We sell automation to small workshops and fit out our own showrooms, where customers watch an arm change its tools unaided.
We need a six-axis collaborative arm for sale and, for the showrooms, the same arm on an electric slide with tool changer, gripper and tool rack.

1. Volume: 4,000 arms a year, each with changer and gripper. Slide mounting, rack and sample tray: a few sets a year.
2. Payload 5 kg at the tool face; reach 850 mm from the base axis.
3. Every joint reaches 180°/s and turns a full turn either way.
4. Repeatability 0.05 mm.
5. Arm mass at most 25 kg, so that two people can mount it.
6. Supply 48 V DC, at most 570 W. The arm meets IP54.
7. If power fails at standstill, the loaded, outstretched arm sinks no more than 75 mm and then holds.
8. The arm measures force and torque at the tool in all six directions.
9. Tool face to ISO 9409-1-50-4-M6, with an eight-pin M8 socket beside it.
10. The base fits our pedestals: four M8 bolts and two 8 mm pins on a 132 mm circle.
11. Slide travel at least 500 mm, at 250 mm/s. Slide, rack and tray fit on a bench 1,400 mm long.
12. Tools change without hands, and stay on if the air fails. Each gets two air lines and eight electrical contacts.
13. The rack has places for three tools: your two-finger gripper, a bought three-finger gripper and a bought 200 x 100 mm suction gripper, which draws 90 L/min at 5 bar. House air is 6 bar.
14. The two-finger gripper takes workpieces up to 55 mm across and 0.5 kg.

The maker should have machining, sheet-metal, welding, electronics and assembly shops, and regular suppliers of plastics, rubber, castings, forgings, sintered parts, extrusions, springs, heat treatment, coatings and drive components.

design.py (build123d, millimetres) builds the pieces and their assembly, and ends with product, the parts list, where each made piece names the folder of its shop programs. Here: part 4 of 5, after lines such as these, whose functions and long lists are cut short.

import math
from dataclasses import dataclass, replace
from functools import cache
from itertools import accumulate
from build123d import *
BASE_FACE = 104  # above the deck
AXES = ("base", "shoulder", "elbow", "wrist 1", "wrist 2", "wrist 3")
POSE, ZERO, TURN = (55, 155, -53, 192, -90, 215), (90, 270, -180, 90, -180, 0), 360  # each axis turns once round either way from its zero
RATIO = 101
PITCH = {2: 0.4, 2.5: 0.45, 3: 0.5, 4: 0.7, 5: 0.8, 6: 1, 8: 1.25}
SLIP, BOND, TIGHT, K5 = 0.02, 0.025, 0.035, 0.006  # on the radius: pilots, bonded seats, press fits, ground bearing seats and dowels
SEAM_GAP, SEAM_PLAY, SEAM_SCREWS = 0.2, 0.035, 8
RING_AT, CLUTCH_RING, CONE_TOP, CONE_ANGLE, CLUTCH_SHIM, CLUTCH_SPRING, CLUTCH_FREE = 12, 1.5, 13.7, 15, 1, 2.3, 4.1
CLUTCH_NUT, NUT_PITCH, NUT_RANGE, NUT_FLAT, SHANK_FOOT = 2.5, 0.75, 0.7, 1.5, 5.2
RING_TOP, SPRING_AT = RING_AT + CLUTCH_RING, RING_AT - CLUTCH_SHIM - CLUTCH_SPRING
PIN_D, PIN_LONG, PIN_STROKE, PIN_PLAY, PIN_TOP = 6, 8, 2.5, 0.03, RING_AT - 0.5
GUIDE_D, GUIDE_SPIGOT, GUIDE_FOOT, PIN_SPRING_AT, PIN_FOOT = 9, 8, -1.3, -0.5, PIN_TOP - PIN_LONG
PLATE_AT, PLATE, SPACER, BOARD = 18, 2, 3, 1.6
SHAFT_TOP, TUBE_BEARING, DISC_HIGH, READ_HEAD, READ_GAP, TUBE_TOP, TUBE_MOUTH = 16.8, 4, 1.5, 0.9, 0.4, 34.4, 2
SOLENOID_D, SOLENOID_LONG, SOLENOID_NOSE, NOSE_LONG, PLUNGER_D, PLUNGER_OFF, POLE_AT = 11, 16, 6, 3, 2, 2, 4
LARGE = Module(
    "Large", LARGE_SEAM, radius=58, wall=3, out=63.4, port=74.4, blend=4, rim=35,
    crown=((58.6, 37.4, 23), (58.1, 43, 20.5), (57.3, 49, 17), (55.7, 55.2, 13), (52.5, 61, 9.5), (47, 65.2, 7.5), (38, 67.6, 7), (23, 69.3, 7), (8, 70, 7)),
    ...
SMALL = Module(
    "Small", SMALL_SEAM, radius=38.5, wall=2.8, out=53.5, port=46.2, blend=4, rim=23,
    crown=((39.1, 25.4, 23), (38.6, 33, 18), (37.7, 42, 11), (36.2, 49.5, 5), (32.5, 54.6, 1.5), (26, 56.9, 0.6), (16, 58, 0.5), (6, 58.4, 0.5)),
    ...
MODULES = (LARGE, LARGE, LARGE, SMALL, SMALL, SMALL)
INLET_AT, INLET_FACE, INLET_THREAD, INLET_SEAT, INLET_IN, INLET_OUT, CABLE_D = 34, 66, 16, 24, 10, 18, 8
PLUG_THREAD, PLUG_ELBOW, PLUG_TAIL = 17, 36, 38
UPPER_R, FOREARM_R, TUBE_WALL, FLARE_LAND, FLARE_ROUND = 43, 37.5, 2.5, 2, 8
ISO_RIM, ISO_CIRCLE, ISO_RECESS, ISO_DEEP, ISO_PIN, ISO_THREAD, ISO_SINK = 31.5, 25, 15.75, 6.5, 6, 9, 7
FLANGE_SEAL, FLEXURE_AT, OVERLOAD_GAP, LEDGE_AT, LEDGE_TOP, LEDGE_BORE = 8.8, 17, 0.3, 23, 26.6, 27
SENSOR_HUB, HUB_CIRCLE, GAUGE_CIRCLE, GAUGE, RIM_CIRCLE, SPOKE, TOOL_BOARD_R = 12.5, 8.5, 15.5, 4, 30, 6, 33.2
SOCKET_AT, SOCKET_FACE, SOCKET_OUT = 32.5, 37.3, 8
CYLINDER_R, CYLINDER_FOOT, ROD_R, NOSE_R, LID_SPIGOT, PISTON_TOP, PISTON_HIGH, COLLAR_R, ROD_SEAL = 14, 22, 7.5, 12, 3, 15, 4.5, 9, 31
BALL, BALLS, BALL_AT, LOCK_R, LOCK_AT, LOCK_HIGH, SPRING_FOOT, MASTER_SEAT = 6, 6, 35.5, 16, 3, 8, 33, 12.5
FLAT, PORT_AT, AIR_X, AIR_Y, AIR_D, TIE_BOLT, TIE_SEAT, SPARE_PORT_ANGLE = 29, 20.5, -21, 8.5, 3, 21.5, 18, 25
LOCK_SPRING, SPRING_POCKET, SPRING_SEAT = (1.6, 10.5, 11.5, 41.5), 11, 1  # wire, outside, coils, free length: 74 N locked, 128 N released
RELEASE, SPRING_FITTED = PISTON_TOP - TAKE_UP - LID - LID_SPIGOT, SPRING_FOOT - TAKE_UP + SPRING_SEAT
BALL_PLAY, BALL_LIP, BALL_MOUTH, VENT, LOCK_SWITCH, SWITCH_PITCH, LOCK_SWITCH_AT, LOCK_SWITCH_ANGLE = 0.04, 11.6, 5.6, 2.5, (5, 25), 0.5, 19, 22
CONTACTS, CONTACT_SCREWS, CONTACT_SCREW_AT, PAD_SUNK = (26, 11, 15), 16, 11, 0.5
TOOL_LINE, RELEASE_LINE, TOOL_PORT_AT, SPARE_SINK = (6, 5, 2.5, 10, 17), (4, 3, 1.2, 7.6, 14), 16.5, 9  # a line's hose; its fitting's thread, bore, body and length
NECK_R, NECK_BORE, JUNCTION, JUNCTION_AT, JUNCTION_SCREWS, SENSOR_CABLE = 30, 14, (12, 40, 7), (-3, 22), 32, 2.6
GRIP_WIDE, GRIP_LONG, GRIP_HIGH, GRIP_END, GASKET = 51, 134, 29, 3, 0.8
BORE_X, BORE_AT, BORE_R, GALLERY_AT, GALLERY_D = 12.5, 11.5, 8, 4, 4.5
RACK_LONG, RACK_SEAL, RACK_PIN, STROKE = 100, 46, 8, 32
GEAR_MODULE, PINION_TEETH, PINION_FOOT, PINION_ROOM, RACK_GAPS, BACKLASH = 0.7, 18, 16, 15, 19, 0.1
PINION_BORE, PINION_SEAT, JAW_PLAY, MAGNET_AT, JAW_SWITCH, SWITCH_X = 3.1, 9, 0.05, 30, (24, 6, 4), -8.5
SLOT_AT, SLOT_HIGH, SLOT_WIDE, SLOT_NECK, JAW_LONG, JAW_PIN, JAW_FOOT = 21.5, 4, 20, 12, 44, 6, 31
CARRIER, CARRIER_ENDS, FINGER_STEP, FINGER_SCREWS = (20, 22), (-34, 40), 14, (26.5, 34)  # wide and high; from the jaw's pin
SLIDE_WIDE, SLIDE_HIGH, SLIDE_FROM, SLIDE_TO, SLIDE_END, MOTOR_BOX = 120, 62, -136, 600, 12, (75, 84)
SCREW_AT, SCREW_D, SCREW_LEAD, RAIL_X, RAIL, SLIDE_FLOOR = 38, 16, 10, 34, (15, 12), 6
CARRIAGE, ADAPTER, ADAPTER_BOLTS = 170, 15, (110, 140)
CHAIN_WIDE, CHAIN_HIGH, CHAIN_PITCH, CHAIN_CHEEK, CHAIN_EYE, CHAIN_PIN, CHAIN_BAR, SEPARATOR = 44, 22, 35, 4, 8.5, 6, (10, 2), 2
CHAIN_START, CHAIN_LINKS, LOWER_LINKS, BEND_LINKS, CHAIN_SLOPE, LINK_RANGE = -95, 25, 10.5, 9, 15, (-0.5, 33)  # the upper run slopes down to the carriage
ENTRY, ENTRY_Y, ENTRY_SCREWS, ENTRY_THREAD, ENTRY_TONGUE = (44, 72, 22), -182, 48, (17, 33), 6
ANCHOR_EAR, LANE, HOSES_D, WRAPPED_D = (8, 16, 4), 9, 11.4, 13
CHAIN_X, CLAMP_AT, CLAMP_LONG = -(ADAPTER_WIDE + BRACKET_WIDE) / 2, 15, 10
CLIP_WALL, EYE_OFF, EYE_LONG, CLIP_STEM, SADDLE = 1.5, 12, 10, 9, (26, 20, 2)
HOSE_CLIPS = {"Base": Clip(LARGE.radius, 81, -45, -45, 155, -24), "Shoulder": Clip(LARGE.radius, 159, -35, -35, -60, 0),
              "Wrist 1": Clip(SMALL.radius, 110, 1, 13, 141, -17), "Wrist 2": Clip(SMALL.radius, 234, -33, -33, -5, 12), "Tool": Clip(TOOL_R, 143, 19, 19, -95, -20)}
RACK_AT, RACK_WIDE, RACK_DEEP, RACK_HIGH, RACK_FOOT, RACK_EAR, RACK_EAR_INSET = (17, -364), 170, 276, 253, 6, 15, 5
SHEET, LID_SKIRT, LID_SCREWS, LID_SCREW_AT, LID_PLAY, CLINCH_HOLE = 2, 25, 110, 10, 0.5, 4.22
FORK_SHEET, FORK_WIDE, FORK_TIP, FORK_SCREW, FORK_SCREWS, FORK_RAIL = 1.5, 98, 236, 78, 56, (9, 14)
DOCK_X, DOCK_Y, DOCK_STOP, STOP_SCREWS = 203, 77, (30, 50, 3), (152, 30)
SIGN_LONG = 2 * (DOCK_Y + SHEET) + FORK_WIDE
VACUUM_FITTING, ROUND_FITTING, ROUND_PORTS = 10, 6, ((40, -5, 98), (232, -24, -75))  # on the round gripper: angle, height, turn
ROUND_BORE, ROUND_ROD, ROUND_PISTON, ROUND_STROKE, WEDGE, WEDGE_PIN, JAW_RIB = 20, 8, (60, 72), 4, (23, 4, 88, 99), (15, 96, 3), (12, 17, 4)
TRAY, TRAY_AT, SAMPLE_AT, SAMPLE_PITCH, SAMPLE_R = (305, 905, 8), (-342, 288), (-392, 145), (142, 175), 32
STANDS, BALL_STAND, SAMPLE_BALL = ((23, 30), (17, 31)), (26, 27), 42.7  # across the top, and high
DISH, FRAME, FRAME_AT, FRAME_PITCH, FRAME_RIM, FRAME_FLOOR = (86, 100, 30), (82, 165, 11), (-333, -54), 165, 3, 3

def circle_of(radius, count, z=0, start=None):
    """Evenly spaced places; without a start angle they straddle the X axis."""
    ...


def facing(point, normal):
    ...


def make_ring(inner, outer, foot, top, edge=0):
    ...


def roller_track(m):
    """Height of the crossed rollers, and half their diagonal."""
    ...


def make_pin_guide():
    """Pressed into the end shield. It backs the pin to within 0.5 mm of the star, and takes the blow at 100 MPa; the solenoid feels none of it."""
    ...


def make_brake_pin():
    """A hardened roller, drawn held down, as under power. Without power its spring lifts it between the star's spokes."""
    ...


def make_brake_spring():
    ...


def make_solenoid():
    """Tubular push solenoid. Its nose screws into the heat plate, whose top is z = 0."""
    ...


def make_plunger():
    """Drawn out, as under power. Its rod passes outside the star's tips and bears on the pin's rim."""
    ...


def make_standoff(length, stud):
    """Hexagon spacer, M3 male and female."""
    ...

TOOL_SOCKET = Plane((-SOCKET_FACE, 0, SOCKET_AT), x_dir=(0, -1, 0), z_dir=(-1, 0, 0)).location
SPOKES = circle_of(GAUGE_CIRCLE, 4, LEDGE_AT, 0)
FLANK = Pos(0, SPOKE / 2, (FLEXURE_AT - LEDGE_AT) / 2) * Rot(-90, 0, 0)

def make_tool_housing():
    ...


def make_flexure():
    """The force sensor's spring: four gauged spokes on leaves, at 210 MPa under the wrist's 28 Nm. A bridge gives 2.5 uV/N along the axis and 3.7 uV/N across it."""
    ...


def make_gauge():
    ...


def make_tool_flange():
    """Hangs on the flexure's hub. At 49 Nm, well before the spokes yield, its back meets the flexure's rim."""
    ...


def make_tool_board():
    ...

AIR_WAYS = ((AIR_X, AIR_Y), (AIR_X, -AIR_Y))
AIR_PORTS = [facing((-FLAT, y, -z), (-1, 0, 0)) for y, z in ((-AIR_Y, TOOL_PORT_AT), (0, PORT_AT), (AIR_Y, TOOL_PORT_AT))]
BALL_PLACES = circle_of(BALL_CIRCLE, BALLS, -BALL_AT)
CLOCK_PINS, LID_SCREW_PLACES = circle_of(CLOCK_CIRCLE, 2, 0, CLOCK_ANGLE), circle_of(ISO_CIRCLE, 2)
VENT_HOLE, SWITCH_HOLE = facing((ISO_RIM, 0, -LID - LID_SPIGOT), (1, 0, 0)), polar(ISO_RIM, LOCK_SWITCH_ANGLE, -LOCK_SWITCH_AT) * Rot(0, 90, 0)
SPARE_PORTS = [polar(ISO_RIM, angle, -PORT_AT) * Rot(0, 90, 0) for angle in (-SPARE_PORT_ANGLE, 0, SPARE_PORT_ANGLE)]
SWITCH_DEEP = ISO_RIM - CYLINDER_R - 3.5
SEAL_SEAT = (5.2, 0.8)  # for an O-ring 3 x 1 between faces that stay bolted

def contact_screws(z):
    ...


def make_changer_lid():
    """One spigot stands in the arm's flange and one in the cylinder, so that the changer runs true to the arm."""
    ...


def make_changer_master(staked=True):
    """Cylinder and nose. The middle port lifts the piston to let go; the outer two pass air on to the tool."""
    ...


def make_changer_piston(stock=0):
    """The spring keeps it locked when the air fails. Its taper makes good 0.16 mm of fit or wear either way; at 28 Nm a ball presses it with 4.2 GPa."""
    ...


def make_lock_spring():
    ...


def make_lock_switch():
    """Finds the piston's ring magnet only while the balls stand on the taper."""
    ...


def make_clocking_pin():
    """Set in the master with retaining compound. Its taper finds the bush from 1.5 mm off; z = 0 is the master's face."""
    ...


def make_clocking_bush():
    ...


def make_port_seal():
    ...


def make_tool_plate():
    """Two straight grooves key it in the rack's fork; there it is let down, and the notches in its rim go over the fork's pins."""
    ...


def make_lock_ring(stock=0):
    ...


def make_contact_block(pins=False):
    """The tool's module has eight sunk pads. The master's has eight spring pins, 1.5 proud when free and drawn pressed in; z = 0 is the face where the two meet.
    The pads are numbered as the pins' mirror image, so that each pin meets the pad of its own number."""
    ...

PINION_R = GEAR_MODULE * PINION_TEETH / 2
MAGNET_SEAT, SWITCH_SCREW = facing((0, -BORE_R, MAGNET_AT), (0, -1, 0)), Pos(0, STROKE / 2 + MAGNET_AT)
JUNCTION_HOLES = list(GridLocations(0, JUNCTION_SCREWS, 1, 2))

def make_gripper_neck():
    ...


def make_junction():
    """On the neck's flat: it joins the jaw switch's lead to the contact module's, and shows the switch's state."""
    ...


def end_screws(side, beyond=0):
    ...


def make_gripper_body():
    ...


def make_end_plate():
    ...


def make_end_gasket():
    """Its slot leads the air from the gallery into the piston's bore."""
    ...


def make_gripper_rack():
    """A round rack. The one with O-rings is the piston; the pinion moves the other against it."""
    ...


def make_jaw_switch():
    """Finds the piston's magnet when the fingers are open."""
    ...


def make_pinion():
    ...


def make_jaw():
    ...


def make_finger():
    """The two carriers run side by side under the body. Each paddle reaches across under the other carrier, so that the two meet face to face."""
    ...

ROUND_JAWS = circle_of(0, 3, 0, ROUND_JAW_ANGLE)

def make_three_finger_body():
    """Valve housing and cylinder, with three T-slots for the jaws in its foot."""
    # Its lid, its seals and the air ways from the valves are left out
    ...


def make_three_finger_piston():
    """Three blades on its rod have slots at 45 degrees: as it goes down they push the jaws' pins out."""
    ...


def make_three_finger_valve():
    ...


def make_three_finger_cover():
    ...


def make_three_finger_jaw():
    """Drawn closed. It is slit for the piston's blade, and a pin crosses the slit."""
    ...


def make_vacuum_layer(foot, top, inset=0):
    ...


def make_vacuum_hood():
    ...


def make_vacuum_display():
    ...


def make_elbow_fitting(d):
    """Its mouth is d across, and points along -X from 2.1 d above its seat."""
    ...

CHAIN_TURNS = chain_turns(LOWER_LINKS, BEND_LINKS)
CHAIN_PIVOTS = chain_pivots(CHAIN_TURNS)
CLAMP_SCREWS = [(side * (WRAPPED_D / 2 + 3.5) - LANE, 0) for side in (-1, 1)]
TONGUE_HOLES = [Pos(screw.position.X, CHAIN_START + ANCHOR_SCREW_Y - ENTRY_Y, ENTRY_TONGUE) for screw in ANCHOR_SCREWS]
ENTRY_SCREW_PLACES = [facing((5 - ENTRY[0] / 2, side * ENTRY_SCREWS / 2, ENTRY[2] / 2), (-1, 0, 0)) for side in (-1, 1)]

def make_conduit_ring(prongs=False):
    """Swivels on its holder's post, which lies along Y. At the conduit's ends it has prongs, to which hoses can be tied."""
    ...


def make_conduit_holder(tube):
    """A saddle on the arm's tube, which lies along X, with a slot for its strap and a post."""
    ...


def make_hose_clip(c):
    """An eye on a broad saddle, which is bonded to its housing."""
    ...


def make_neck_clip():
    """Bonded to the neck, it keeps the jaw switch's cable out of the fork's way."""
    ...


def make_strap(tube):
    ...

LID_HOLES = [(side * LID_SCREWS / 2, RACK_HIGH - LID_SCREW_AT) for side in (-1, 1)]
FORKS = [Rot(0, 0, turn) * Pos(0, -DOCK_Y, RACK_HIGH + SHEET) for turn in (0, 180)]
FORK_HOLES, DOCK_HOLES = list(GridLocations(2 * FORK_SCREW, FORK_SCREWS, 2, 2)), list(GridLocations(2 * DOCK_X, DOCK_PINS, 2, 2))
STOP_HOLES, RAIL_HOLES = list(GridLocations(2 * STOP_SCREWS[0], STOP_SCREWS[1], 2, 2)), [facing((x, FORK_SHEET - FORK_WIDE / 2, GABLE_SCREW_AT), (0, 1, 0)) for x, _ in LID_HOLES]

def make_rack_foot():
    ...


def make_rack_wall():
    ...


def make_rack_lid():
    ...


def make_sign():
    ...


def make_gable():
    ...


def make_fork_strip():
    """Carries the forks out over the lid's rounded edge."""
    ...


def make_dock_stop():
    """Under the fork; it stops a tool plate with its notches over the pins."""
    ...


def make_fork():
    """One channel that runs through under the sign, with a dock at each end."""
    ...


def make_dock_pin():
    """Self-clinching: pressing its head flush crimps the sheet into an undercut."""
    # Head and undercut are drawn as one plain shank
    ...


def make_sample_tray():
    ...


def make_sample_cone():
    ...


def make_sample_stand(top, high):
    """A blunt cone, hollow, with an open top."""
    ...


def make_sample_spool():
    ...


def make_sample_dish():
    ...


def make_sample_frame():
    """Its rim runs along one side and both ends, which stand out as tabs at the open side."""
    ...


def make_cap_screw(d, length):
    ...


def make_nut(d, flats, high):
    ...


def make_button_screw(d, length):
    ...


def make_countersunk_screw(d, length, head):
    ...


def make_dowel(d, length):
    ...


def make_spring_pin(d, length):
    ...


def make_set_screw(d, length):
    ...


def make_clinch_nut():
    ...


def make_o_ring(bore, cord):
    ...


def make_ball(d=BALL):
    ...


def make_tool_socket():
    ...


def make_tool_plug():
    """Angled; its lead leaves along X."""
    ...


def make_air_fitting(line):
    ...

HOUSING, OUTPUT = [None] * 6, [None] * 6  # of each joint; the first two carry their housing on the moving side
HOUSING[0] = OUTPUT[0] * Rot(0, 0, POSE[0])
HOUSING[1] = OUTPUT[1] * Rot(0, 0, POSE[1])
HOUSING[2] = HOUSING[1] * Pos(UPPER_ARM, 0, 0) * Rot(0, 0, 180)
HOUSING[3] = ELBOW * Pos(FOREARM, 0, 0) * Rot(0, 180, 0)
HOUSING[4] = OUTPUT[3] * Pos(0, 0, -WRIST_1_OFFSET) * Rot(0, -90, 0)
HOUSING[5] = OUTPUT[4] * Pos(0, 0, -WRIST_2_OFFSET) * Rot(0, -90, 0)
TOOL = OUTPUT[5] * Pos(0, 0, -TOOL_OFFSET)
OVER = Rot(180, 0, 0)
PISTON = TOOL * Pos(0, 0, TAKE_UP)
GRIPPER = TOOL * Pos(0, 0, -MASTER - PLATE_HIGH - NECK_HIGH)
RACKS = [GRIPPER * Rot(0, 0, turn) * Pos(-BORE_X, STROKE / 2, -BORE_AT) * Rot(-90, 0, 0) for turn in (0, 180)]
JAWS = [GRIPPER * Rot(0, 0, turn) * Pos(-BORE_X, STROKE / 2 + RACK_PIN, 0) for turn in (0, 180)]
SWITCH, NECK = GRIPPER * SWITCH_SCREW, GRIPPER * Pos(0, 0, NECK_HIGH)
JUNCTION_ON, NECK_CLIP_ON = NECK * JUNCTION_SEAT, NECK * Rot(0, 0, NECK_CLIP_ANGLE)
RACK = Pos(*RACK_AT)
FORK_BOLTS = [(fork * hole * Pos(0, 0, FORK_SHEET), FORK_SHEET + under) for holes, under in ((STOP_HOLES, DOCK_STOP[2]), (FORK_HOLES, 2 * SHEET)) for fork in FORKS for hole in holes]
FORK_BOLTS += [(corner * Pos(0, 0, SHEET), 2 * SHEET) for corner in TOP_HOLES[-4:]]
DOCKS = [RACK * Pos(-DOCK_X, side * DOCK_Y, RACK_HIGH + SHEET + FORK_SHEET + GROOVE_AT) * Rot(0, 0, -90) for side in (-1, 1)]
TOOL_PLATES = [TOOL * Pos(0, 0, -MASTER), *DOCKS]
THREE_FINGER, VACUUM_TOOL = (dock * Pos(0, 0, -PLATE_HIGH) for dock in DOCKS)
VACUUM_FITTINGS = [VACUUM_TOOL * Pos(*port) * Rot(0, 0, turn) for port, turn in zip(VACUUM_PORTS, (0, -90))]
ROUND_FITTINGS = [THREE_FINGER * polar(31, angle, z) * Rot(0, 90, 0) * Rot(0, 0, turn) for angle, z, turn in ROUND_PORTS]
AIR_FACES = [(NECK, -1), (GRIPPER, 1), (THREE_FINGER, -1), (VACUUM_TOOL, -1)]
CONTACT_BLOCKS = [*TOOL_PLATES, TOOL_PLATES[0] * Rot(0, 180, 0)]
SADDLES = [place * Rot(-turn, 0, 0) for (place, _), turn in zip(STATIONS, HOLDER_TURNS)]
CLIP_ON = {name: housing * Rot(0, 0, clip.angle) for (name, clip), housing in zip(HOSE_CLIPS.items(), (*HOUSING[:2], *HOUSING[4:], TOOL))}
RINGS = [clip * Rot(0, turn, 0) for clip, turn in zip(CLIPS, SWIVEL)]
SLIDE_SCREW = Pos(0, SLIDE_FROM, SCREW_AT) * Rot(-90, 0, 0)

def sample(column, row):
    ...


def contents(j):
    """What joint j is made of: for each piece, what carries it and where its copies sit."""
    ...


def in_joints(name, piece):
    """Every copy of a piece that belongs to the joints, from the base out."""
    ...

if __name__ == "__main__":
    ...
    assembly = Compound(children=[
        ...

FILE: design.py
        *in_joints("Solenoid", make_solenoid()),  # Solenoid
        *in_joints("Solenoid plunger", make_plunger()),  # Solenoid plunger
        *in_joints("Brake pin guide", make_pin_guide()),  # Brake pin guide
        *in_joints("Brake pin", make_brake_pin()),  # Brake pin
        *in_joints("Brake spring", make_brake_spring()),  # Brake spring
        *in_joints("Board spacer", make_ring(1.6, 2.75, 0, SPACER)),  # Board spacer
        *in_joints("Standoff 15", make_standoff(15, 8)),  # Standoff 15
        *in_joints("Standoff 18", make_standoff(18, 10)),  # Standoff 18
        *in_joints("Standoff 25", make_standoff(25, 10)),  # Standoff 25
        *in_joints("Standoff 30", make_standoff(30, 10)),  # Standoff 30
        # Sensing tool flange
        TOOL * make_tool_housing(),  # Tool housing-1
        TOOL * make_flexure(),  # Sensor flexure-1
        *[TOOL * spoke * side * make_gauge() for spoke in SPOKES for side in (Pos(), FLANK)],  # Strain gauge
        TOOL * make_tool_flange(),  # Tool flange-1
        TOOL * Pos(0, 0, FLANGE_SEAL) * make_o_ring(66.7, 1.5),  # Flange seal-1
        *[TOOL * place * make_button_screw(3, 12) for place in circle_of(HUB_CIRCLE, 4, LEDGE_AT)],  # Hub screw
        *[TOOL * place * make_cap_screw(3, 8) for place in circle_of(RIM_CIRCLE, 4, LEDGE_TOP)],  # Rim screw
        *[TOOL * place * make_spring_pin(3, 8) for place in circle_of(HUB_CIRCLE, 2, FLEXURE_AT - 4, 0) + circle_of(RIM_CIRCLE, 2, LEDGE_TOP - 8.2, 0)],  # Sensor pin
        TOOL * Pos(0, 0, LEDGE_TOP) * make_tool_board(),  # Tool board-1
        *[TOOL * place * make_cap_screw(2.5, 5) for place in circle_of(RIM_CIRCLE, 2, LEDGE_TOP + BOARD)],  # Tool board screw
        TOOL * TOOL_SOCKET * make_tool_socket(),  # Tool socket-1
        TOOL * TOOL_SOCKET * make_tool_plug(),  # Tool plug-1
        # Tool changer
        TOOL * Pos(-ISO_CIRCLE, 0, -10) * make_dowel(ISO_PIN, 16),  # Flange pin-1
        TOOL * make_changer_lid(),  # Changer lid-1
        *[TOOL * place * Pos(0, 0, (6.72 - ISO_SINK) / 2) * make_countersunk_screw(3, 12, 6.72) for place in LID_SCREW_PLACES],  # Changer lid screw
        TOOL * make_changer_master(),  # Changer master-1
        *[TOOL * place * OVER * make_cap_screw(6, 20) for place in circle_of(ISO_CIRCLE, 4, -MASTER_SEAT)],  # Changer bolt
        PISTON * make_changer_piston(),  # Changer piston-1
        PISTON * Pos(0, 0, -PISTON_TOP - PISTON_HIGH / 2) * make_o_ring(25.3, 1.5),  # Piston seal-1
        PISTON * Pos(0, 0, -ROD_SEAL) * make_o_ring(13.2, 1),  # Rod seal-1
        PISTON * Pos(0, 0, -PISTON_TOP - PISTON_HIGH) * make_ring(COLLAR_R + BOND, CYLINDER_R - 0.5, -2, 0, 0.5),  # Lock magnet-1
        TOOL * SWITCH_HOLE * make_lock_switch(),  # Lock switch-1
        PISTON * Pos(0, 0, -SPRING_FOOT) * make_lock_spring(),  # Lock spring-1
        *[TOOL * place * make_ball() for place in BALL_PLACES],  # Lock ball
        *[TOOL_PLATES[0] * place * make_clocking_pin() for place in CLOCK_PINS],  # Clocking pin
        *[TOOL_PLATES[0] * Pos(*place) * make_port_seal() for place in AIR_WAYS],  # Port seal
        *[TOOL * port * make_air_fitting(TOOL_LINE) for port in AIR_PORTS[::2]],  # Air fitting
        TOOL * AIR_PORTS[1] * make_air_fitting(RELEASE_LINE),  # Release fitting-1
        *[face * Pos(x, y, side * SEAL_SEAT[1] / 2) * make_o_ring(3, 1) for face, side in AIR_FACES for x, y in AIR_WAYS],  # Air seal
        *[place * make_tool_plate() for place in TOOL_PLATES],  # Tool plate
        *[place * make_lock_ring() for place in TOOL_PLATES],  # Lock ring
        *[plate * place * make_clocking_bush() for plate in TOOL_PLATES for place in CLOCK_PINS],  # Clocking bush
        *[plate * port * make_set_screw(6, 6) for plate in TOOL_PLATES for port in SPARE_PORTS],  # Port plug
        *[place * make_contact_block() for place in TOOL_PLATES],  # Contact block
        CONTACT_BLOCKS[-1] * make_contact_block(pins=True),  # Contact pin block-1
        *[place * hole * Pos(0, 0, CONTACTS[1] - 4) * make_cap_screw(3, 12) for place in CONTACT_BLOCKS for hole in contact_screws(-CONTACT_SCREW_AT)],  # Contact screw
        # Two-finger gripper
        NECK * make_gripper_neck(),  # Gripper neck-1
        JUNCTION_ON * make_junction(),  # Switch junction-1

        *[JUNCTION_ON * hole * Pos(0, 0, JUNCTION[2] - 4) * make_cap_screw(3, 8) for hole in JUNCTION_HOLES],  # Junction screw
        NECK_CLIP_ON * make_neck_clip(),  # Neck clip-1
        *[TOOL_PLATES[0] * Pos(0, side * TIE_BOLT, -TIE_SEAT) * make_cap_screw(5, 65) for side in (-1, 1)],  # Tie bolt
        GRIPPER * make_gripper_body(),  # Gripper body-1
        *[GRIPPER * Plane.XZ.offset(side * (GRIP_LONG + GASKET) / 2 - 0.5).location * make_end_gasket() for side in (-1, 1)],  # End gasket
        *[GRIPPER * Plane.XZ.offset(side * (GRIP_LONG / 2 + GASKET + GRIP_END / 2) - GRIP_END / 2).location * make_end_plate() for side in (-1, 1)],  # End plate
        *[GRIPPER * place * make_button_screw(3, 10) for side in (1, -1) for place in end_screws(side, GASKET + GRIP_END)],  # End screw
        *[place * make_gripper_rack() for place in RACKS],  # Gripper rack
        *[RACKS[0] * Pos(0, 0, side * RACK_SEAL) * make_o_ring(13.3, 1.5) for side in (-1, 1)],  # Rack seal
        RACKS[0] * MAGNET_SEAT * make_ring(0, 2, -4, -1),  # Piston magnet-1
        SWITCH * make_jaw_switch(),  # Jaw switch-1
        SWITCH * Pos(0, 0, JAW_SWITCH[2]) * make_cap_screw(2.5, 8),  # Switch screw-1
        GRIPPER * Pos(0, 0, 0.05 - PINION_FOOT) * make_pinion(),  # Pinion-1
        GRIPPER * Pos(0, 0, -24.5) * make_dowel(3, 24),  # Pinion pin-1
        *[place * make_jaw() for place in JAWS],  # Jaw
        *[place * Pos(0, 0, 1.5 - JAW_FOOT) * make_spring_pin(4, 16) for place in JAWS],  # Jaw pin
        *[place * Pos(0, 0, -JAW_FOOT) * make_finger() for place in JAWS],  # Finger
        *[place * Pos(0, y, -JAW_FOOT - FINGER_STEP) * OVER * make_cap_screw(4, 20) for place in JAWS for y in FINGER_SCREWS],  # Finger screw
        # Conduit holders
        *[place * make_conduit_holder(UPPER_R) for place in SADDLES[:2]],  # Upper conduit holder
        *[place * make_conduit_holder(FOREARM_R) for place in SADDLES[2:]],  # Forearm conduit holder
        *[place * make_conduit_ring() for place in RINGS[1:3]],  # Conduit ring
        *[place * make_conduit_ring(prongs=True) for place in (RINGS[0] * Rot(0, 180, 0), RINGS[3])],  # Conduit end ring
        CLIP_ON["Base"] * make_hose_clip(HOSE_CLIPS["Base"]),  # Base hose clip-1
        CLIP_ON["Shoulder"] * make_hose_clip(HOSE_CLIPS["Shoulder"]),  # Shoulder hose clip-1
        CLIP_ON["Wrist 1"] * make_hose_clip(HOSE_CLIPS["Wrist 1"]),  # Wrist hose clip-1
        CLIP_ON["Wrist 2"] * make_hose_clip(HOSE_CLIPS["Wrist 2"]),  # Outer wrist hose clip-1
        CLIP_ON["Tool"] * make_hose_clip(HOSE_CLIPS["Tool"]),  # Hose clip-1
        *[place * make_strap(UPPER_R) for place in SADDLES[:2]],  # Upper strap
        *[place * make_strap(FOREARM_R) for place in SADDLES[2:]],  # Forearm strap
        # Rack and parked tools
        RACK * make_rack_foot(),  # Rack foot-1
        *[RACK * Rot(0, 0, turn) * make_rack_wall() for turn in (0, 180)],  # Rack wall
        RACK * make_rack_lid(),  # Rack lid-1
        *[RACK * facing((x, side * (RACK_DEEP / 2 + SHEET), z), (0, side, 0)) * make_button_screw(3, 6) for side in (-1, 1) for x, z in LID_HOLES],  # Lid screw
        *[RACK * facing((x, side * (RACK_DEEP / 2 - SHEET), z), (0, -side, 0)) * make_clinch_nut() for side in (-1, 1) for x, z in LID_HOLES],  # Wall nut
        *[RACK * Rot(0, 0, turn) * Pos(0, SIGN_LONG / 2, RACK_HIGH) * Rot(90, 0, 0) * make_gable() for turn in (0, 180)],  # Gable
        RACK * Pos(0, 0, RACK_HIGH) * make_sign(),  # Sign-1
        *[RACK * place * make_fork() for place in FORKS],  # Fork
        *[RACK * place * hole * make_dock_pin() for place in FORKS for hole in DOCK_HOLES],  # Dock pin
        *[RACK * Rot(0, 0, turn) * Pos(0, 0, RACK_HIGH) * make_fork_strip() for turn in (0, 180)],  # Fork strip
        *[RACK * place * Rot(0, 0, turn) * Pos(0, 0, -DOCK_STOP[2]) * make_dock_stop() for place in FORKS for turn in (0, 180)],  # Dock stop
        *[RACK * head * make_cap_screw(5, 12) for head, _ in FORK_BOLTS],  # Fork screw
        *[RACK * head * Pos(0, 0, -clamped) * OVER * make_nut(5, 8, 4.7) for head, clamped in FORK_BOLTS],  # Fork nut
        *[RACK * place * hole * make_clinch_nut() for place in FORKS for hole in RAIL_HOLES],  # Rail nut
        *[RACK * place * hole * Pos(0, 0, -FORK_SHEET - SHEET) * OVER * make_button_screw(3, 6) for place in FORKS for hole in RAIL_HOLES],  # Gable screw
        *[dock * Pos(0, side * TIE_BOLT, -TIE_SEAT) * make_cap_screw(5, 16) for dock in DOCKS for side in (-1, 1)],  # Tool screw
        THREE_FINGER * make_three_finger_body(),  # Round gripper body-1
        *[THREE_FINGER * Pos(0, 0, z) * make_three_finger_valve() for z in (-41.3, -30.7)],  # Round gripper valve
        THREE_FINGER * make_three_finger_cover(),  # Round gripper cover-1
        *[THREE_FINGER * place * make_three_finger_jaw() for place in ROUND_JAWS],  # Round gripper finger
        THREE_FINGER * make_three_finger_piston(),  # Round gripper piston-1
        *[place * make_elbow_fitting(ROUND_FITTING) for place in ROUND_FITTINGS],  # Round gripper fitting
        VACUUM_TOOL * make_vacuum_hood(),  # Vacuum gripper hood-1
        VACUUM_TOOL * make_vacuum_layer(-63, -46),  # Vacuum gripper plate-1
        VACUUM_TOOL * make_vacuum_layer(-91, -63, 1),  # Vacuum gripper foam-1
        VACUUM_TOOL * make_vacuum_display(),  # Vacuum gripper display-1
        *[place * make_elbow_fitting(VACUUM_FITTING) for place in VACUUM_FITTINGS],  # Vacuum gripper fitting
        # Samples
        Pos(*TRAY_AT) * make_sample_tray(),  # Sample tray-1
        *[sample(*place) * make_sample_cone() for place in ((0, 0), (1, 0), (1, 2))],  # Sample cone
        sample(0, 1) * make_sample_spool(),  # Sample spool-1
        sample(1, 1) * make_sample_dish(),  # Sample dish-1
        sample(0, 2) * make_sample_stand(*STANDS[0]),  # Sample wide stand-1
        sample(1, 3) * make_sample_stand(*STANDS[1]),  # Sample slim stand-1
        sample(0, 3) * make_sample_stand(*BALL_STAND),  # Sample ball stand-1
        sample(0, 3) * Pos(0, 0, BALL_STAND[1] + math.sqrt(SAMPLE_BALL ** 2 - (BALL_STAND[0] - 6) ** 2) / 2) * make_ball(SAMPLE_BALL),  # Sample ball-1
        *[Pos(*FRAME_AT, TRAY[2]) * Rot(0, 0, turn) * Pos(-FRAME_PITCH / 2, 0) * make_sample_frame() for turn in (0, 180)],  # Sample frame
    ])

    # ------------------------------------------------------------ names, points and directions
    X, Y, Z = Vector(1, 0, 0), Vector(0, 1, 0), Vector(0, 0, 1)

    def spot(place, *point):
        return [round(v, 3) for v in (place * Pos(*point)).position]

    def way(place, *direction):
        return (place * Pos(*direction)).position - place.position

    def some(name, count, first=1):
        return [f"{name}-{k}" for k in range(first, first + count)]

    def copies(j, kind):
        """The names of one kind of piece in joint j."""
        names = [n for n in contents(j) if n in (kind, f"{MODULES[j].name} {kind}", f"Long-neck {kind}")]
        return [c for n in names for c in some(n, len(contents(j)[n][1]), 1 + sum(len(contents(i)[n][1]) for i in range(j) if n in contents(i)))]

    def copy(j, kind):
        return copies(j, kind)[0]

    def carried(j, carrier):
        return [c for n, (by, _) in contents(j).items() if by == carrier for c in copies(j, n)]

    def seam_copies(k):
        """The screws of seam k, and last its band."""
        screws = some("Large seam screw", SEAM_SCREWS, 1 + k * SEAM_SCREWS) if k < 6 else some("Small seam screw", SEAM_SCREWS, 1 + (k - 6) * SEAM_SCREWS)
        return [*screws, [*some("Large band", 5), "Elbow band-1", *some("Small band", 4)][k]]

    # ------------------------------------------------------------ pieces
    ALU, DIE_CAST, STEEL_SHEET = "aluminium 6061-T6", "aluminium A380", "steel DC01"
    BRIGHT, GREY, BLUE, BLACK = "aluminium", "#5b5d63 paint", "#8fc3e0 plastic", "#1b1b1f paint"

    def thread(d, place, start, end, male=False, pitch=None):
        return {"male": male, "d": d, "pitch": pitch or PITCH[d], "from": spot(place, 0, 0, start), "to": spot(place, 0, 0, end)}

    def bought(name, material, finish, grams=None, **more):
        return {"bought": name, "material": material, "finish": finish, **({"grams": grams} if grams else {}), **more}

    made = {
        "Adapter plate": (ALU, "black anodised aluminium"), "Chain bracket": (STEEL_SHEET, BLACK),
        "Base": (ALU, BRIGHT), "Base cover": ("aluminium 5052-H32", BRIGHT), "Upper arm tube": (ALU, BRIGHT), "Elbow counterpart": ("aluminium A356", GREY),
        "Forearm tube": (ALU, BRIGHT), "Forearm end ring": (ALU, BRIGHT), "Elbow band": ("rubber NBR", "black rubber"),
        "Long-neck housing": (DIE_CAST, GREY), "Slip ring holder": ("PA6", "white plastic"), "Brake pin guide": ("brass C360", "brass"), "Brake spring": ("spring steel", "steel"),
        "Tool housing": (ALU, BRIGHT), "Sensor flexure": ("aluminium 7075-T6", BRIGHT), "Tool flange": (ALU, BRIGHT), "Tool board": ("FR4", "green"),
        "Changer lid": (ALU, BRIGHT), "Changer master": (ALU, BRIGHT), "Changer piston": ("bearing steel 100Cr6", "steel"), "Lock spring": ("spring steel", "steel"),
        "Tool plate": (ALU, BRIGHT), "Lock ring": ("bearing steel 100Cr6", "steel"),
        "Gripper neck": (ALU, BRIGHT), "Gripper body": (ALU, BRIGHT), "End gasket": ("rubber NBR", "black rubber"), "End plate": ("aluminium 5052-H32", BRIGHT),
        "Gripper rack": ("stainless steel 303", "stainless steel"), "Pinion": ("brass C360", "brass"), "Jaw": ("stainless steel 303", "stainless steel"), "Finger": (ALU, "dark grey anodised aluminium"),
        "Rack foot": ("mild steel S235", BLACK), "Rack wall": (STEEL_SHEET, BLACK), "Rack lid": (STEEL_SHEET, BLACK), "Gable": (STEEL_SHEET, BLACK), "Sign": (STEEL_SHEET, BLACK),
        **dict.fromkeys(("Fork", "Fork strip", "Dock stop"), ("stainless steel 304", "stainless steel")), "Sample tray": ("acrylic", "#c9c6d2 plastic"),
    }
    for size in ("Large", "Small"):
        made |= {f"{size} {kind}": how for kind, how in {
            "housing": (DIE_CAST, GREY), "cap": ("PC-ABS", BLUE), "gasket": ("foam", "black rubber"), "band": ("rubber NBR", "black rubber"), "wear ring": ("PTFE", "white plastic"),
            "output flange": (ALU, BRIGHT), "wire tube": (ALU, BRIGHT), "motor shaft": ("steel C45", "steel"), "end shield": (ALU, BRIGHT),
            "brake hub": ("brass C360", "brass"), "toothed ring": ("spring steel", "steel"), "clutch nut": ("free-cutting steel 11SMnPb30", "blackened steel"),
            "heat plate": ("aluminium 5052-H32", BRIGHT), "board": ("FR4", "green"), "encoder hub": (ALU, BRIGHT), "wire holder": ("PA6", "white plastic")}.items()}
    pieces = {name: {"folder": name.lower().replace(" ", "_").replace("-", "_"), "material": material, "finish": finish} for name, (material, finish) in made.items()}
    pieces["Changer master"]["set"] = True
    for m in (LARGE, SMALL):
        pieces[f"{m.name} brake hub"]["threads"] = [thread(2 * m.shank, Pos(), SHANK_FOOT, SPRING_AT + NUT_RANGE, True, NUT_PITCH)]
        pieces[f"{m.name} clutch nut"]["threads"] = [thread(2 * m.shank, Pos(), SPRING_AT - CLUTCH_NUT, SPRING_AT, False, NUT_PITCH)]

    pieces |= {name: {"bought": standard} for name, standard in {
        "Adapter bolt": "ISO4762 M8x20", "Bracket screw": "ISO4762 M5x10", "Relief screw": "ISO7380 M4x12", "Base bolt": "ISO4762 M8x25", "Base pin": "ISO2338 8x20", "Cover screw": "ISO7380 M3x8",
        "Large gear screw": "ISO4762 M4x16", "Large flange screw": "ISO4762 M4x20", "Small gear screw": "ISO4762 M3x12", "Small flange screw": "ISO4762 M3x16",
        "Large bearing outer ring": "BEARING 6805", "Large bearing inner ring": "BEARING 6805", "Small bearing outer ring": "BEARING 6802", "Small bearing inner ring": "BEARING 6802",
        "Anchor screw": "ISO7380 M4x10", "Entry screw": "ISO4762 M5x30", "Cap screw": "ISO7380 M3x8", "Brake hub screw": "ISO4026 M3x3", "Encoder screw": "ISO4762 M2x8",
        "Flange seal": "ORING 66.7x1.5", "Hub screw": "ISO7380 M3x12", "Rim screw": "ISO4762 M3x8", "Tool board screw": "ISO4762 M2.5x5",
        "Flange pin": "ISO2338 6x16", "Changer bolt": "ISO4762 M6x20", "Piston seal": "ORING 25.3x1.5", "Rod seal": "ORING 13.2x1", "Lock ball": "BALL 6", "Changer lid screw": "ISO10642 M3x12",
        "Air seal": "ORING 3x1", "Contact screw": "ISO4762 M3x12", "Tie bolt": "ISO4762 M5x65", "End screw": "ISO7380 M3x10", "Rack seal": "ORING 13.3x1.5",
        "Finger screw": "ISO4762 M4x20", "Switch screw": "ISO4762 M2.5x8", "Lid screw": "ISO7380 M3x6", "Gable screw": "ISO7380 M3x6", "Wall nut": "CLINCH M3",
        "Port plug": "ISO4026 M6x6", "Junction screw": "ISO4762 M3x8", "Fork screw": "ISO4762 M5x12", "Fork nut": "ISO4032 M5", "Tool screw": "ISO4762 M5x16"}.items()}

    for m, gear, motor, spring, grams in ((LARGE, 25, "76 x 32, 48 V, 1.6 Nm at 9.5 A, 3.2 Nm peak", "three turns of 0.5, 295 N", (125, 185, 175, 540, 440, 540, 174)),
                                          (SMALL, 14, "50 x 21, 48 V, 0.25 Nm at 2.5 A, 0.7 Nm peak", "three turns of 0.25, 84 N", (48, 44, 29, 175, 118, 145, 42))):
        reducer, bearing, kit = f"strain wave reducer set, silk hat, size {gear}, 101:1", f"crossed roller bearing for gear size {gear}", f"frameless servo motor {motor}"
        pieces |= {
            f"{m.name} flexspline": bought(reducer, "steel", "steel", grams[0]),
            f"{m.name} circular spline": bought(reducer, "steel", "blackened steel", grams[1]),
            f"{m.name} wave generator": bought(reducer, "steel", "steel", grams[2]),
            f"{m.name} roller outer ring": bought(bearing, "steel", "steel", grams[3], threads=[thread(m.screw, p, 0, -2 * m.screw - 1.5) for p in m.gear_holes(m.bulkhead - m.hat)]),
            f"{m.name} roller inner ring": bought(bearing, "steel", "steel", grams[4], threads=[thread(m.screw, p, 0, 8.5) for p in m.flange_holes(m.spline_top)]),
            f"{m.name} stator": bought(kit, "steel", "copper", grams[5]),
            f"{m.name} rotor": bought(kit, "steel", "nickel", grams[6]),
            f"{m.name} lip seal": bought(f"shaft seal {2 * m.seal} x {2 * m.gear} x 4", "rubber NBR", "black rubber"),
            f"{m.name} grommet": bought(f"slit rubber grommet, bore {2 * m.grommet:g}", "rubber NBR", "black rubber"),
            f"{m.name} eye grommet": bought(f"slit rubber grommet, bore {2 * m.bundle:g}, for a {2 * m.eye:g} mm hole", "rubber NBR", "black rubber"),
            f"{m.name} wave spring": bought(f"wave spring washer for a {2 * m.bearing[1]:g} mm bearing, 1.6 free", "spring steel", "blackened steel"),
            # Oiled steel on brass has a friction of 0.08 to 0.12, so as drawn the large joint slips at 180 to 270 Nm and the small at 35 to 52.
            # The nut sets 210 Nm (1.8 times the loaded arm's weight at the shoulder) and 40 Nm: more than the joints' peak, less than their gears bear.
            f"{m.name} clutch spring": bought(f"nested wave spring {2 * m.shank + 1:g} x {2 * m.clutch}, three waves, {CLUTCH_FREE} free, {spring} at {CLUTCH_SPRING}", "spring steel", "blackened steel"),
            f"{m.name} clutch shim": bought(f"shim washer {2 * m.shank:g} x {2.8 * m.shank:g} x {CLUTCH_SHIM}, DIN 988", "steel", "steel"),
            **{f"{m.name} tube bearing {ring} ring": bought(f"sealed thin ball bearing {2 * m.tube:g} x {2 * m.disc[0]:g} x {TUBE_BEARING}, 2RS", "bearing steel 100Cr6", "steel") for ring in ("outer", "inner")},
            **{f"{m.name} {shaft} encoder disc": bought(f"magnetic nonius disc {2 * m.disc[0]:g} x {2 * m.disc[2]:g}, 32 and 31 pole pairs, absolute", "steel", "black") for shaft in ("motor", "output")},
            f"{m.name} gap pad": bought(f"thermal gap pad {m.pad[2]} x {m.pad[3]} x 2.5", "silicone", "#d9a0b0 rubber"),
            f"{m.name} seam screw": bought(f"Torx countersunk screw M{m.seam.screw} x {m.seam.screw_length}, ISO 14581", "steel", "zinc steel",
                                           threads=[thread(m.seam.screw, Pos(), (m.seam.screw - m.seam.screw_head) / 2, -m.seam.screw_length, True)]),
        }

    CLIP_NAMES = ("Base hose clip", "Shoulder hose clip", "Wrist hose clip", "Outer wrist hose clip", "Hose clip")
    SLIDE = "electric slide with ball screw 16 x 10, twin rails, limit switch and 200 W servo motor with brake"
    CHAIN = f"energy chain {CHAIN_HIGH} x {CHAIN_WIDE}, {CHAIN_LINKS} links, with end brackets and strain relief"
    SOLENOID, SLIPPING = "tubular push solenoid 11 x 16, 12 V 2 W, for 48 V pull-in pulses", "capsule slip ring 6.5 mm, 4 ways, 2 A, rated to 120 V"
    ROUND, SUCTION = "three-finger air gripper for collaborative robots, double-acting cylinder of bore 40", "foam vacuum gripper 200 x 100 with ejector"  # which draws 90 L/min at 5 bar
    tie_threads = [thread(5, Pos(0, side * TIE_BOLT), 0, -8) for side in (-1, 1)]
    pieces |= {
        "Slide body": bought(SLIDE, "aluminium", BRIGHT, 3400), "Slide rail": bought(SLIDE, "steel", "steel", 1000), "Slide cover": bought(SLIDE, "aluminium", BRIGHT, 370),
        "Slide motor": bought(SLIDE, "steel", "black paint", 1000), "Slide screw": bought(SLIDE, "steel", "steel", 1200), "Slide switch": bought(SLIDE, "PA6", "light grey plastic", 5),
        "Slide carriage": bought(SLIDE, "aluminium", BRIGHT, 3700, threads=[thread(8, p, BASE_FACE - ADAPTER, BASE_FACE - ADAPTER - 16) for p in GridLocations(*ADAPTER_BOLTS, 2, 2)]),
        "Chain link": bought(CHAIN, "PA6", "black plastic", 8), "Chain anchor": bought(CHAIN, "PA6", "black plastic"),
        "Entry block": bought("split cable entry frame with strain relief and a seat for the chain", "PA6", "black plastic",
                              threads=[thread(5, place, -ENTRY_THREAD[0], -ENTRY_THREAD[1]) for place in ENTRY_SCREW_PLACES] + [thread(4, place, 0, -ENTRY_TONGUE) for place in TONGUE_HOLES]),
        "Strain relief": bought(CHAIN, "PA6", "black plastic", threads=[thread(4, Pos(x, CLAMP_AT, CHAIN_HIGH / 2), 0, -12) for x, _ in CLAMP_SCREWS]),
        "Base socket": bought("M17 panel connector, 4 pins, 14 A, 250 V, with wires", "brass", "nickel", 22,
                              threads=[thread(INLET_THREAD, Pos(), 0, -INLET_IN, True, 1.5), thread(PLUG_THREAD, Pos(), 7, INLET_OUT, True, 1)]),
        "Base plug": bought("M17 angled plug, 4 pins, 14 A, 250 V", "zinc", "nickel", 65, threads=[thread(PLUG_THREAD, Pos(), 8, INLET_OUT, False, 1)]),
        "Solenoid": bought(SOLENOID, "steel", "zinc steel", 10, threads=[thread(SOLENOID_NOSE, Pos(), 0, -NOSE_LONG, True, 0.5)]),
        "Solenoid plunger": bought(SOLENOID, "steel", "steel", 1.5), "Brake pin": bought(f"hardened cylindrical roller {PIN_D} x {PIN_LONG}, DIN 5402", "bearing steel 100Cr6", "steel"),
        "Board spacer": bought("spacer 3.2 x 5.5 x 3", "aluminium", BRIGHT),
        **{f"Standoff {n}": bought(f"hexagon standoff M3 x {n}, male and female", "steel", "zinc steel", threads=[thread(3, Pos(), 0, -stud, True), thread(3, Pos(), n, n - 7)]) for n, stud in ((15, 8), (18, 10), (25, 10), (30, 10))},
        "Slip ring case": bought(SLIPPING, "PA6", "black plastic", 2), "Slip ring rotor": bought(SLIPPING, "PA6", "brass", 1),
        "Slip ring bush": bought("silicone sleeve 3.5 x 8.5 x 4.5", "silicone", "white rubber"),
        "Sensor pin": bought("slotted spring pin 3 x 8, ISO 8752", "spring steel", "blackened steel"), "Jaw pin": bought("slotted spring pin 4 x 16, ISO 8752", "spring steel", "blackened steel"),
        "End ring pin": bought("slotted spring pin 4 x 5, ISO 8752", "spring steel", "blackened steel"), "Pinion pin": bought("hardened dowel pin 3 m6 x 24, ISO 8734", "bearing steel 100Cr6", "steel"),
        "Strain gauge": bought("foil strain gauge full bridge, 1 kohm, compensated for aluminium", "PET", "#c8862e plastic"),
        "Tool socket": bought("M8 panel connector, 8 pins", "brass", "nickel", 4, threads=[thread(8, Pos(), 0, -4.5, True, 0.5), thread(8, Pos(), 2, SOCKET_OUT, True, 1)]),
        "Tool plug": bought("M8 angled plug, 8 pins", "PA6", "light grey plastic", 6, threads=[thread(8, Pos(), 2.5, SOCKET_OUT, False, 1)]),
        **{name: bought(f"push-in fitting M{d} for {hose} mm hose, bore {bore}", "brass", "nickel", grams, threads=[thread(d, Pos(), 0, -3.5, True)])
           for name, (hose, d, bore, *_), grams in (("Air fitting", TOOL_LINE, 5), ("Release fitting", RELEASE_LINE, 2.5))},
        "Piston magnet": bought("neodymium magnet 4 x 3", "steel", "nickel"), "Jaw switch": bought("magnetic cylinder switch, 24 V, PNP", "PA6", "black plastic"),
        "Lock magnet": bought("ring magnet 18 x 27 x 2", "ferrite", "black"),
        "Lock switch": bought("magnetic proximity switch M5 x 0.5 x 25 with its nut, 24 V, PNP", "stainless steel", "stainless steel", threads=[thread(LOCK_SWITCH[0], Pos(), 0, 0.5 - SWITCH_DEEP, True, SWITCH_PITCH)]),
        "Clocking pin": bought("hardened locating pin 4 e6, taper-nosed", "bearing steel 100Cr6", "steel"), "Clocking bush": bought("hardened bush 4 x 7 x 6, DIN 179", "bearing steel 100Cr6", "steel"),
        "Port seal": bought("rubber port bushing for tool changers, 3 x 6.3 x 3", "rubber NBR", "black rubber"),
        "Dock pin": bought("hardened self-clinching pilot pin 4 x 5.5, tapered, for stainless sheet", "stainless steel 420", "stainless steel"),
        "Rail nut": bought("hardened self-clinching nut M3, for stainless sheet", "stainless steel 420", "stainless steel", threads=[thread(3, Pos(), -0.9, 1.5)]),
        "Contact pin block": bought("contact module for tool changers, master side, 8 spring pins, 1 A", "aluminium", BRIGHT, 10),
        "Contact block": bought("contact module for tool changers, tool side, 8 mirror-numbered pads, 1 A", "aluminium", BRIGHT, 10),
        "Switch junction": bought("sensor junction box with indicator, 24 V", "PA6", "light grey plastic", 5), "Neck clip": bought("bonded cable clip 2.6", "PA6", "white plastic"),
        **dict.fromkeys(CLIP_NAMES, bought(f"hose clip {WRAPPED_D} with ball-jointed eye and saddle {SADDLE[0]} x {SADDLE[1]}, for structural adhesive", "PA6", "white plastic")),
        **{name: bought("conduit holder 27 with swivel ring and saddle", "PA6", "black plastic") for name in ("Upper conduit holder", "Forearm conduit holder", "Conduit ring", "Conduit end ring")},
        **{f"{link} strap": bought(f"hook-and-loop strap 18 x {long}", "fabric", "black fabric") for link, long in (("Upper", 400), ("Forearm", 350))},
        "Round gripper body": bought(ROUND, "aluminium", BRIGHT, 600, threads=tie_threads), "Round gripper piston": bought(ROUND, "aluminium", BRIGHT, 60), "Round gripper valve": bought(ROUND, "PA6", "#30383f plastic", 10),
        "Round gripper cover": bought(ROUND, "ABS", "#e4e2e4 plastic", 50), "Round gripper finger": bought(ROUND, "aluminium", "#b9b6bc paint", 30), "Round gripper fitting": bought(ROUND, "PA6", "white plastic", 4),
        "Vacuum gripper hood": bought(SUCTION, "ABS", "black plastic", 650, threads=tie_threads), "Vacuum gripper plate": bought(SUCTION, "aluminium", BRIGHT, 550),
        "Vacuum gripper foam": bought(SUCTION, "foam", "#2e2e32 rubber", 60), "Vacuum gripper display": bought(SUCTION, "ABS", "white plastic", 5), "Vacuum gripper fitting": bought(SUCTION, "PA6", "white plastic", 12),
        **{f"Sample {kind}": bought(f"sample workpiece: {kind}", "PA6", "#2b2d33 plastic", prop=True) for kind in ("cone", "spool", "dish", "frame", "wide stand", "slim stand", "ball stand")},
        "Sample ball": bought("sample workpiece: ball", "PA6", "white plastic", prop=True),
    }

    # ------------------------------------------------------------ bodies, joints and drives
    LINKS = ("carriage", "shoulder link", "upper arm", "forearm", "wrist 1 link", "wrist 2 link", "tool")
    CONDUIT_RINGS = ["Conduit end ring-1", *some("Conduit ring", 2), "Conduit end ring-2"]
    FITTINGS = ["Air fitting-1", "Release fitting-1", "Air fitting-2"]
    bodies = {
        "deck": ["Slide body-1"],
        "slide screw": ["Slide screw-1"],
        "carriage": ["Slide carriage-1", "Adapter plate-1", *some("Adapter bolt", 4), "Chain bracket-1", *some("Bracket screw", 2), "Strain relief-1", *some("Relief screw", 2),
                     "Base-1", *some("Base bolt", 4), *some("Base pin", 2), "Base cover-1", *some("Cover screw", 4), "Base socket-1", "Base plug-1", *seam_copies(0)],
        "shoulder link": ["Base hose clip-1", *seam_copies(1)],
        "upper arm": ["Upper arm tube-1", "Shoulder hose clip-1", *some("Upper conduit holder", 2), *CONDUIT_RINGS[:2], *some("Upper strap", 2), *seam_copies(2), *seam_copies(3)],
        "forearm": ["Elbow counterpart-1", "Forearm tube-1", "Forearm end ring-1", *some("End ring pin", 2), *some("Forearm conduit holder", 2), *CONDUIT_RINGS[2:], *some("Forearm strap", 2),
                    *seam_copies(4), *seam_copies(5), *seam_copies(6)],
        "wrist 1 link": ["Wrist hose clip-1", *seam_copies(7)],
        "wrist 2 link": ["Slip ring case-1", "Outer wrist hose clip-1", *seam_copies(8)],
        "tool": ["Tool housing-1", "Slip ring rotor-1", "Slip ring bush-1", *some("Sensor pin", 4), *seam_copies(9), "Sensor flexure-1", *some("Strain gauge", 8),
                 "Tool flange-1", "Flange seal-1", *some("Hub screw", 4), *some("Rim screw", 4),
                 *some("Lock ball", BALLS),  # they roll inwards when the piston lifts
                 "Tool board-1", *some("Tool board screw", 2), "Tool socket-1", "Tool plug-1", "Flange pin-1", "Changer lid-1", "Changer master-1", *some("Changer bolt", 4), "Jaw switch-1", "Switch screw-1",
                 "Lock spring-1", "Lock switch-1", *some("Changer lid screw", 2), *some("Clocking pin", 2), *some("Port seal", 2), *FITTINGS, *some("Air seal", 4),
                 "Tool plate-1", "Lock ring-1", *some("Clocking bush", 2), *some("Port plug", 3),
                 "Contact block-1", "Contact pin block-1", *some("Contact screw", 2), *some("Contact screw", 2, 7), "Gripper neck-1", *some("Tie bolt", 2), "Gripper body-1",
                 *some("End gasket", 2), *some("End plate", 2), *some("End screw", 6), "Pinion pin-1", "Hose clip-1", "Switch junction-1", *some("Junction screw", 2), "Neck clip-1"],
        "lock piston": ["Changer piston-1", "Piston seal-1", "Rod seal-1", "Lock magnet-1"],
        "driven finger": ["Gripper rack-1", "Piston magnet-1", *some("Rack seal", 2), "Jaw-1", "Jaw pin-1", "Finger-1", *some("Finger screw", 2)],
        "pinion": ["Pinion-1"],
        "second finger": ["Gripper rack-2", "Jaw-2", "Jaw pin-2", "Finger-2", *some("Finger screw", 2, 3)],
    }
    travel = [SLIDE_FROM + CARRIAGE / 2, SLIDE_TO - CARRIAGE / 2]
    joints = [{"name": "slide", "type": "slide", "on": "deck", "moves": "carriage", "at": [0, 0, SCREW_AT], "axis": Y, "range": travel},
              {"name": "slide screw", "type": "hinge", "on": "deck", "moves": "slide screw", "at": spot(SLIDE_SCREW), "axis": Y}]
    drives = [{"joint": "slide", "by": ["Slide motor-1", "Slide screw-1"], "rated": 360, "peak": 1000, "speed": 250, "brake": True}]
    couples = [{"follows": "slide screw", "drive": "slide", "ratio": -360 / SCREW_LEAD, "between": ["Slide screw-1", "Slide carriage-1"], "unit": True}]
    stops = [{"joint": "slide", "at": end, "between": ["Slide carriage-1", "Slide body-1"]} for end in travel]
    # The chain rolls on the deck, between the carriage and its anchor.
    CHAIN_BODIES = [*[f"chain link {k + 1}" for k in range(CHAIN_LINKS)], "carriage"]
    bodies |= {body: [link] for body, link in zip(CHAIN_BODIES, some("Chain link", CHAIN_LINKS))}
    joints += [{"name": f"chain link {k}", "type": "hinge", "on": CHAIN_BODIES[k], "moves": CHAIN_BODIES[k - 1], "at": spot(CHAIN_PIVOTS[k]), "axis": -X,
                "range": [end - CHAIN_TURNS[k] for end in LINK_RANGE], "limp": True} for k in range(CHAIN_LINKS, 0, -1)]
    loops = [{"between": [CHAIN_BODIES[0], "deck"], "at": spot(CHAIN_PIVOTS[0]), "axis": X}]
    springs, followers = [], []
    for j, (axis, m) in enumerate(zip(AXES, MODULES)):
        home, driven = (LINKS[j + 1], LINKS[j]) if j < 2 else (LINKS[j], LINKS[j + 1])
        along, solenoid, pin = way(HOUSING[j], 0, 0, 1), *(HOUSING[j] * contents(j)[name][1][0] for name in ("Solenoid", "Brake pin"))
        bodies[home] += carried(j, "housing")
        bodies[driven] += carried(j, "output")
        bodies |= {f"{axis} rotor": carried(j, "rotor"), f"{axis} clutch": carried(j, "clutch"), f"{axis} brake": carried(j, "plunger"), f"{axis} pin": carried(j, "pin")}
        joints += [{"name": axis, "type": "hinge", "on": LINKS[j], "moves": LINKS[j + 1], "at": spot(HOUSING[j], 0, 0, roller_track(m)[0]), "axis": along,
                    "range": [ZERO[j] - POSE[j] + side * TURN for side in (-1, 1)]},
                   {"name": f"{axis} rotor", "type": "hinge", "on": home, "moves": f"{axis} rotor", "at": spot(HOUSING[j]), "axis": along},
                   {"name": f"{axis} clutch", "type": "hinge", "on": f"{axis} rotor", "moves": f"{axis} clutch", "at": spot(HOUSING[j], 0, 0, m.deck + RING_AT), "axis": along,
                    "holds_by": [copy(j, "clutch shim"), copy(j, "toothed ring")]},
                   {"name": f"{axis} brake", "type": "slide", "on": home, "moves": f"{axis} brake", "at": spot(solenoid), "axis": along, "range": [0, PIN_STROKE]},
                   {"name": f"{axis} pin", "type": "slide", "on": home, "moves": f"{axis} pin", "at": spot(pin, 0, 0, PIN_TOP - PIN_LONG / 2), "axis": along, "range": [0, PIN_STROKE]}]
        followers += [{"joint": f"{axis} pin", "between": [copy(j, "Brake pin"), copy(j, "Solenoid plunger")], "toward": 1}]
        couples += [{"follows": f"{axis} rotor", "drive": axis, "ratio": -RATIO if j < 2 else RATIO, "between": [copy(j, "wave generator"), copy(j, "circular spline")], "unit": True}]
        # Rated: the large joint's motor, 1.6 Nm x 101 x 0.8; the small joint's gear, which bears less than its motor gives. Peak: the controller's limit.
        drives += [{"joint": axis, "by": [copy(j, "stator"), copy(j, "rotor")], "rated": 129 if j < 3 else 14, "peak": 150 if j < 3 else 28, "speed": 180, "brake": True},
                   {"joint": f"{axis} brake", "by": [copy(j, "Solenoid"), copy(j, "Solenoid plunger")], "rated": 1.5, "peak": 3, "speed": 100}]
        stops += [{"joint": f"{axis} brake", "at": end, "between": [copy(j, "Solenoid plunger"), copy(j, "Solenoid")]} for end in (0, PIN_STROKE)]
        springs += [{"copy": copy(j, "Brake spring"), "from": [home, spot(pin, 0, 0, PIN_SPRING_AT)], "to": [f"{axis} pin", spot(pin, 0, 0, PIN_FOOT)]}]
    # Without a tool the piston sinks by its take-up, to the cylinder's floor
    joints += [{"name": "release", "type": "slide", "on": "tool", "moves": "lock piston", "at": spot(TOOL, 0, 0, -CYLINDER_FOOT), "axis": Z, "range": [0, RELEASE]}]
    drives += [{"joint": "release", "by": ["Changer master-1", "Changer piston-1"], "rated": 215, "peak": 260, "speed": 100}]  # a ring of 28 and 15 mm at 5 and 6 bar

    stops += [{"joint": "release", "at": end, "between": ["Changer piston-1", other]} for end, other in ((0, "Lock ball-1"), (RELEASE, "Changer lid-1"))]
    springs += [{"copy": "Lock spring-1", "from": ["tool", spot(TOOL, 0, 0, SPRING_SEAT)], "to": ["lock piston", spot(PISTON, 0, 0, -SPRING_FOOT)]}]
    joints += [{"name": "grip", "type": "slide", "on": "tool", "moves": "driven finger", "at": spot(RACKS[0]), "axis": -Y, "range": [0, STROKE]},
               {"name": "pinion", "type": "hinge", "on": "tool", "moves": "pinion", "at": spot(GRIPPER, 0, 0, -BORE_AT), "axis": Z},
               {"name": "second finger", "type": "slide", "on": "tool", "moves": "second finger", "at": spot(RACKS[1]), "axis": Y, "range": [0, STROKE]}]
    couples += [{"follows": "pinion", "drive": "grip", "ratio": math.degrees(1 / PINION_R), "between": ["Pinion-1", "Gripper rack-1"]},
                {"follows": "second finger", "drive": "pinion", "ratio": math.radians(PINION_R), "between": ["Gripper rack-2", "Pinion-1"]}]
    drives += [{"joint": "grip", "by": ["Gripper body-1", "Gripper rack-1"], "rated": 100, "peak": 120, "speed": 100}]  # a 16 mm piston at 5 and 6 bar
    stops += [{"joint": "grip", "at": end, "between": ["Jaw pin-1", "Gripper body-1"]} for end in (0, STROKE)]
    # The parked round gripper gets its air when the arm takes it. Its piston, 40 mm on a 16 mm rod, works at 5 and 6 bar.
    bodies["round piston"] = ["Round gripper piston-1"]
    joints += [{"name": "round grip", "type": "slide", "on": "deck", "moves": "round piston", "at": spot(THREE_FINGER, 0, 0, -ROUND_PISTON[1]), "axis": -Z, "range": [0, ROUND_STROKE]}]
    drives += [{"joint": "round grip", "by": ["Round gripper body-1", "Round gripper piston-1"], "rated": 530, "peak": 630, "speed": 50}]
    stops += [{"joint": "round grip", "at": end, "between": ["Round gripper piston-1", "Round gripper body-1"]} for end in (0, ROUND_STROKE)]
    for k, place in enumerate(ROUND_JAWS, 1):
        finger, pin = f"round finger {k}", THREE_FINGER * place * Pos(WEDGE_PIN[0], 0, -WEDGE_PIN[1])
        bodies[finger] = [f"Round gripper finger-{k}"]
        joints += [{"name": finger, "type": "slide", "on": "deck", "moves": finger, "at": spot(pin), "axis": way(pin, *X), "range": [0, ROUND_STROKE]}]
        loops += [{"between": ["round piston", finger], "type": "slot", "at": spot(pin), "axis": way(pin, *Y), "along": way(pin, 1, 0, 1).normalized()}]
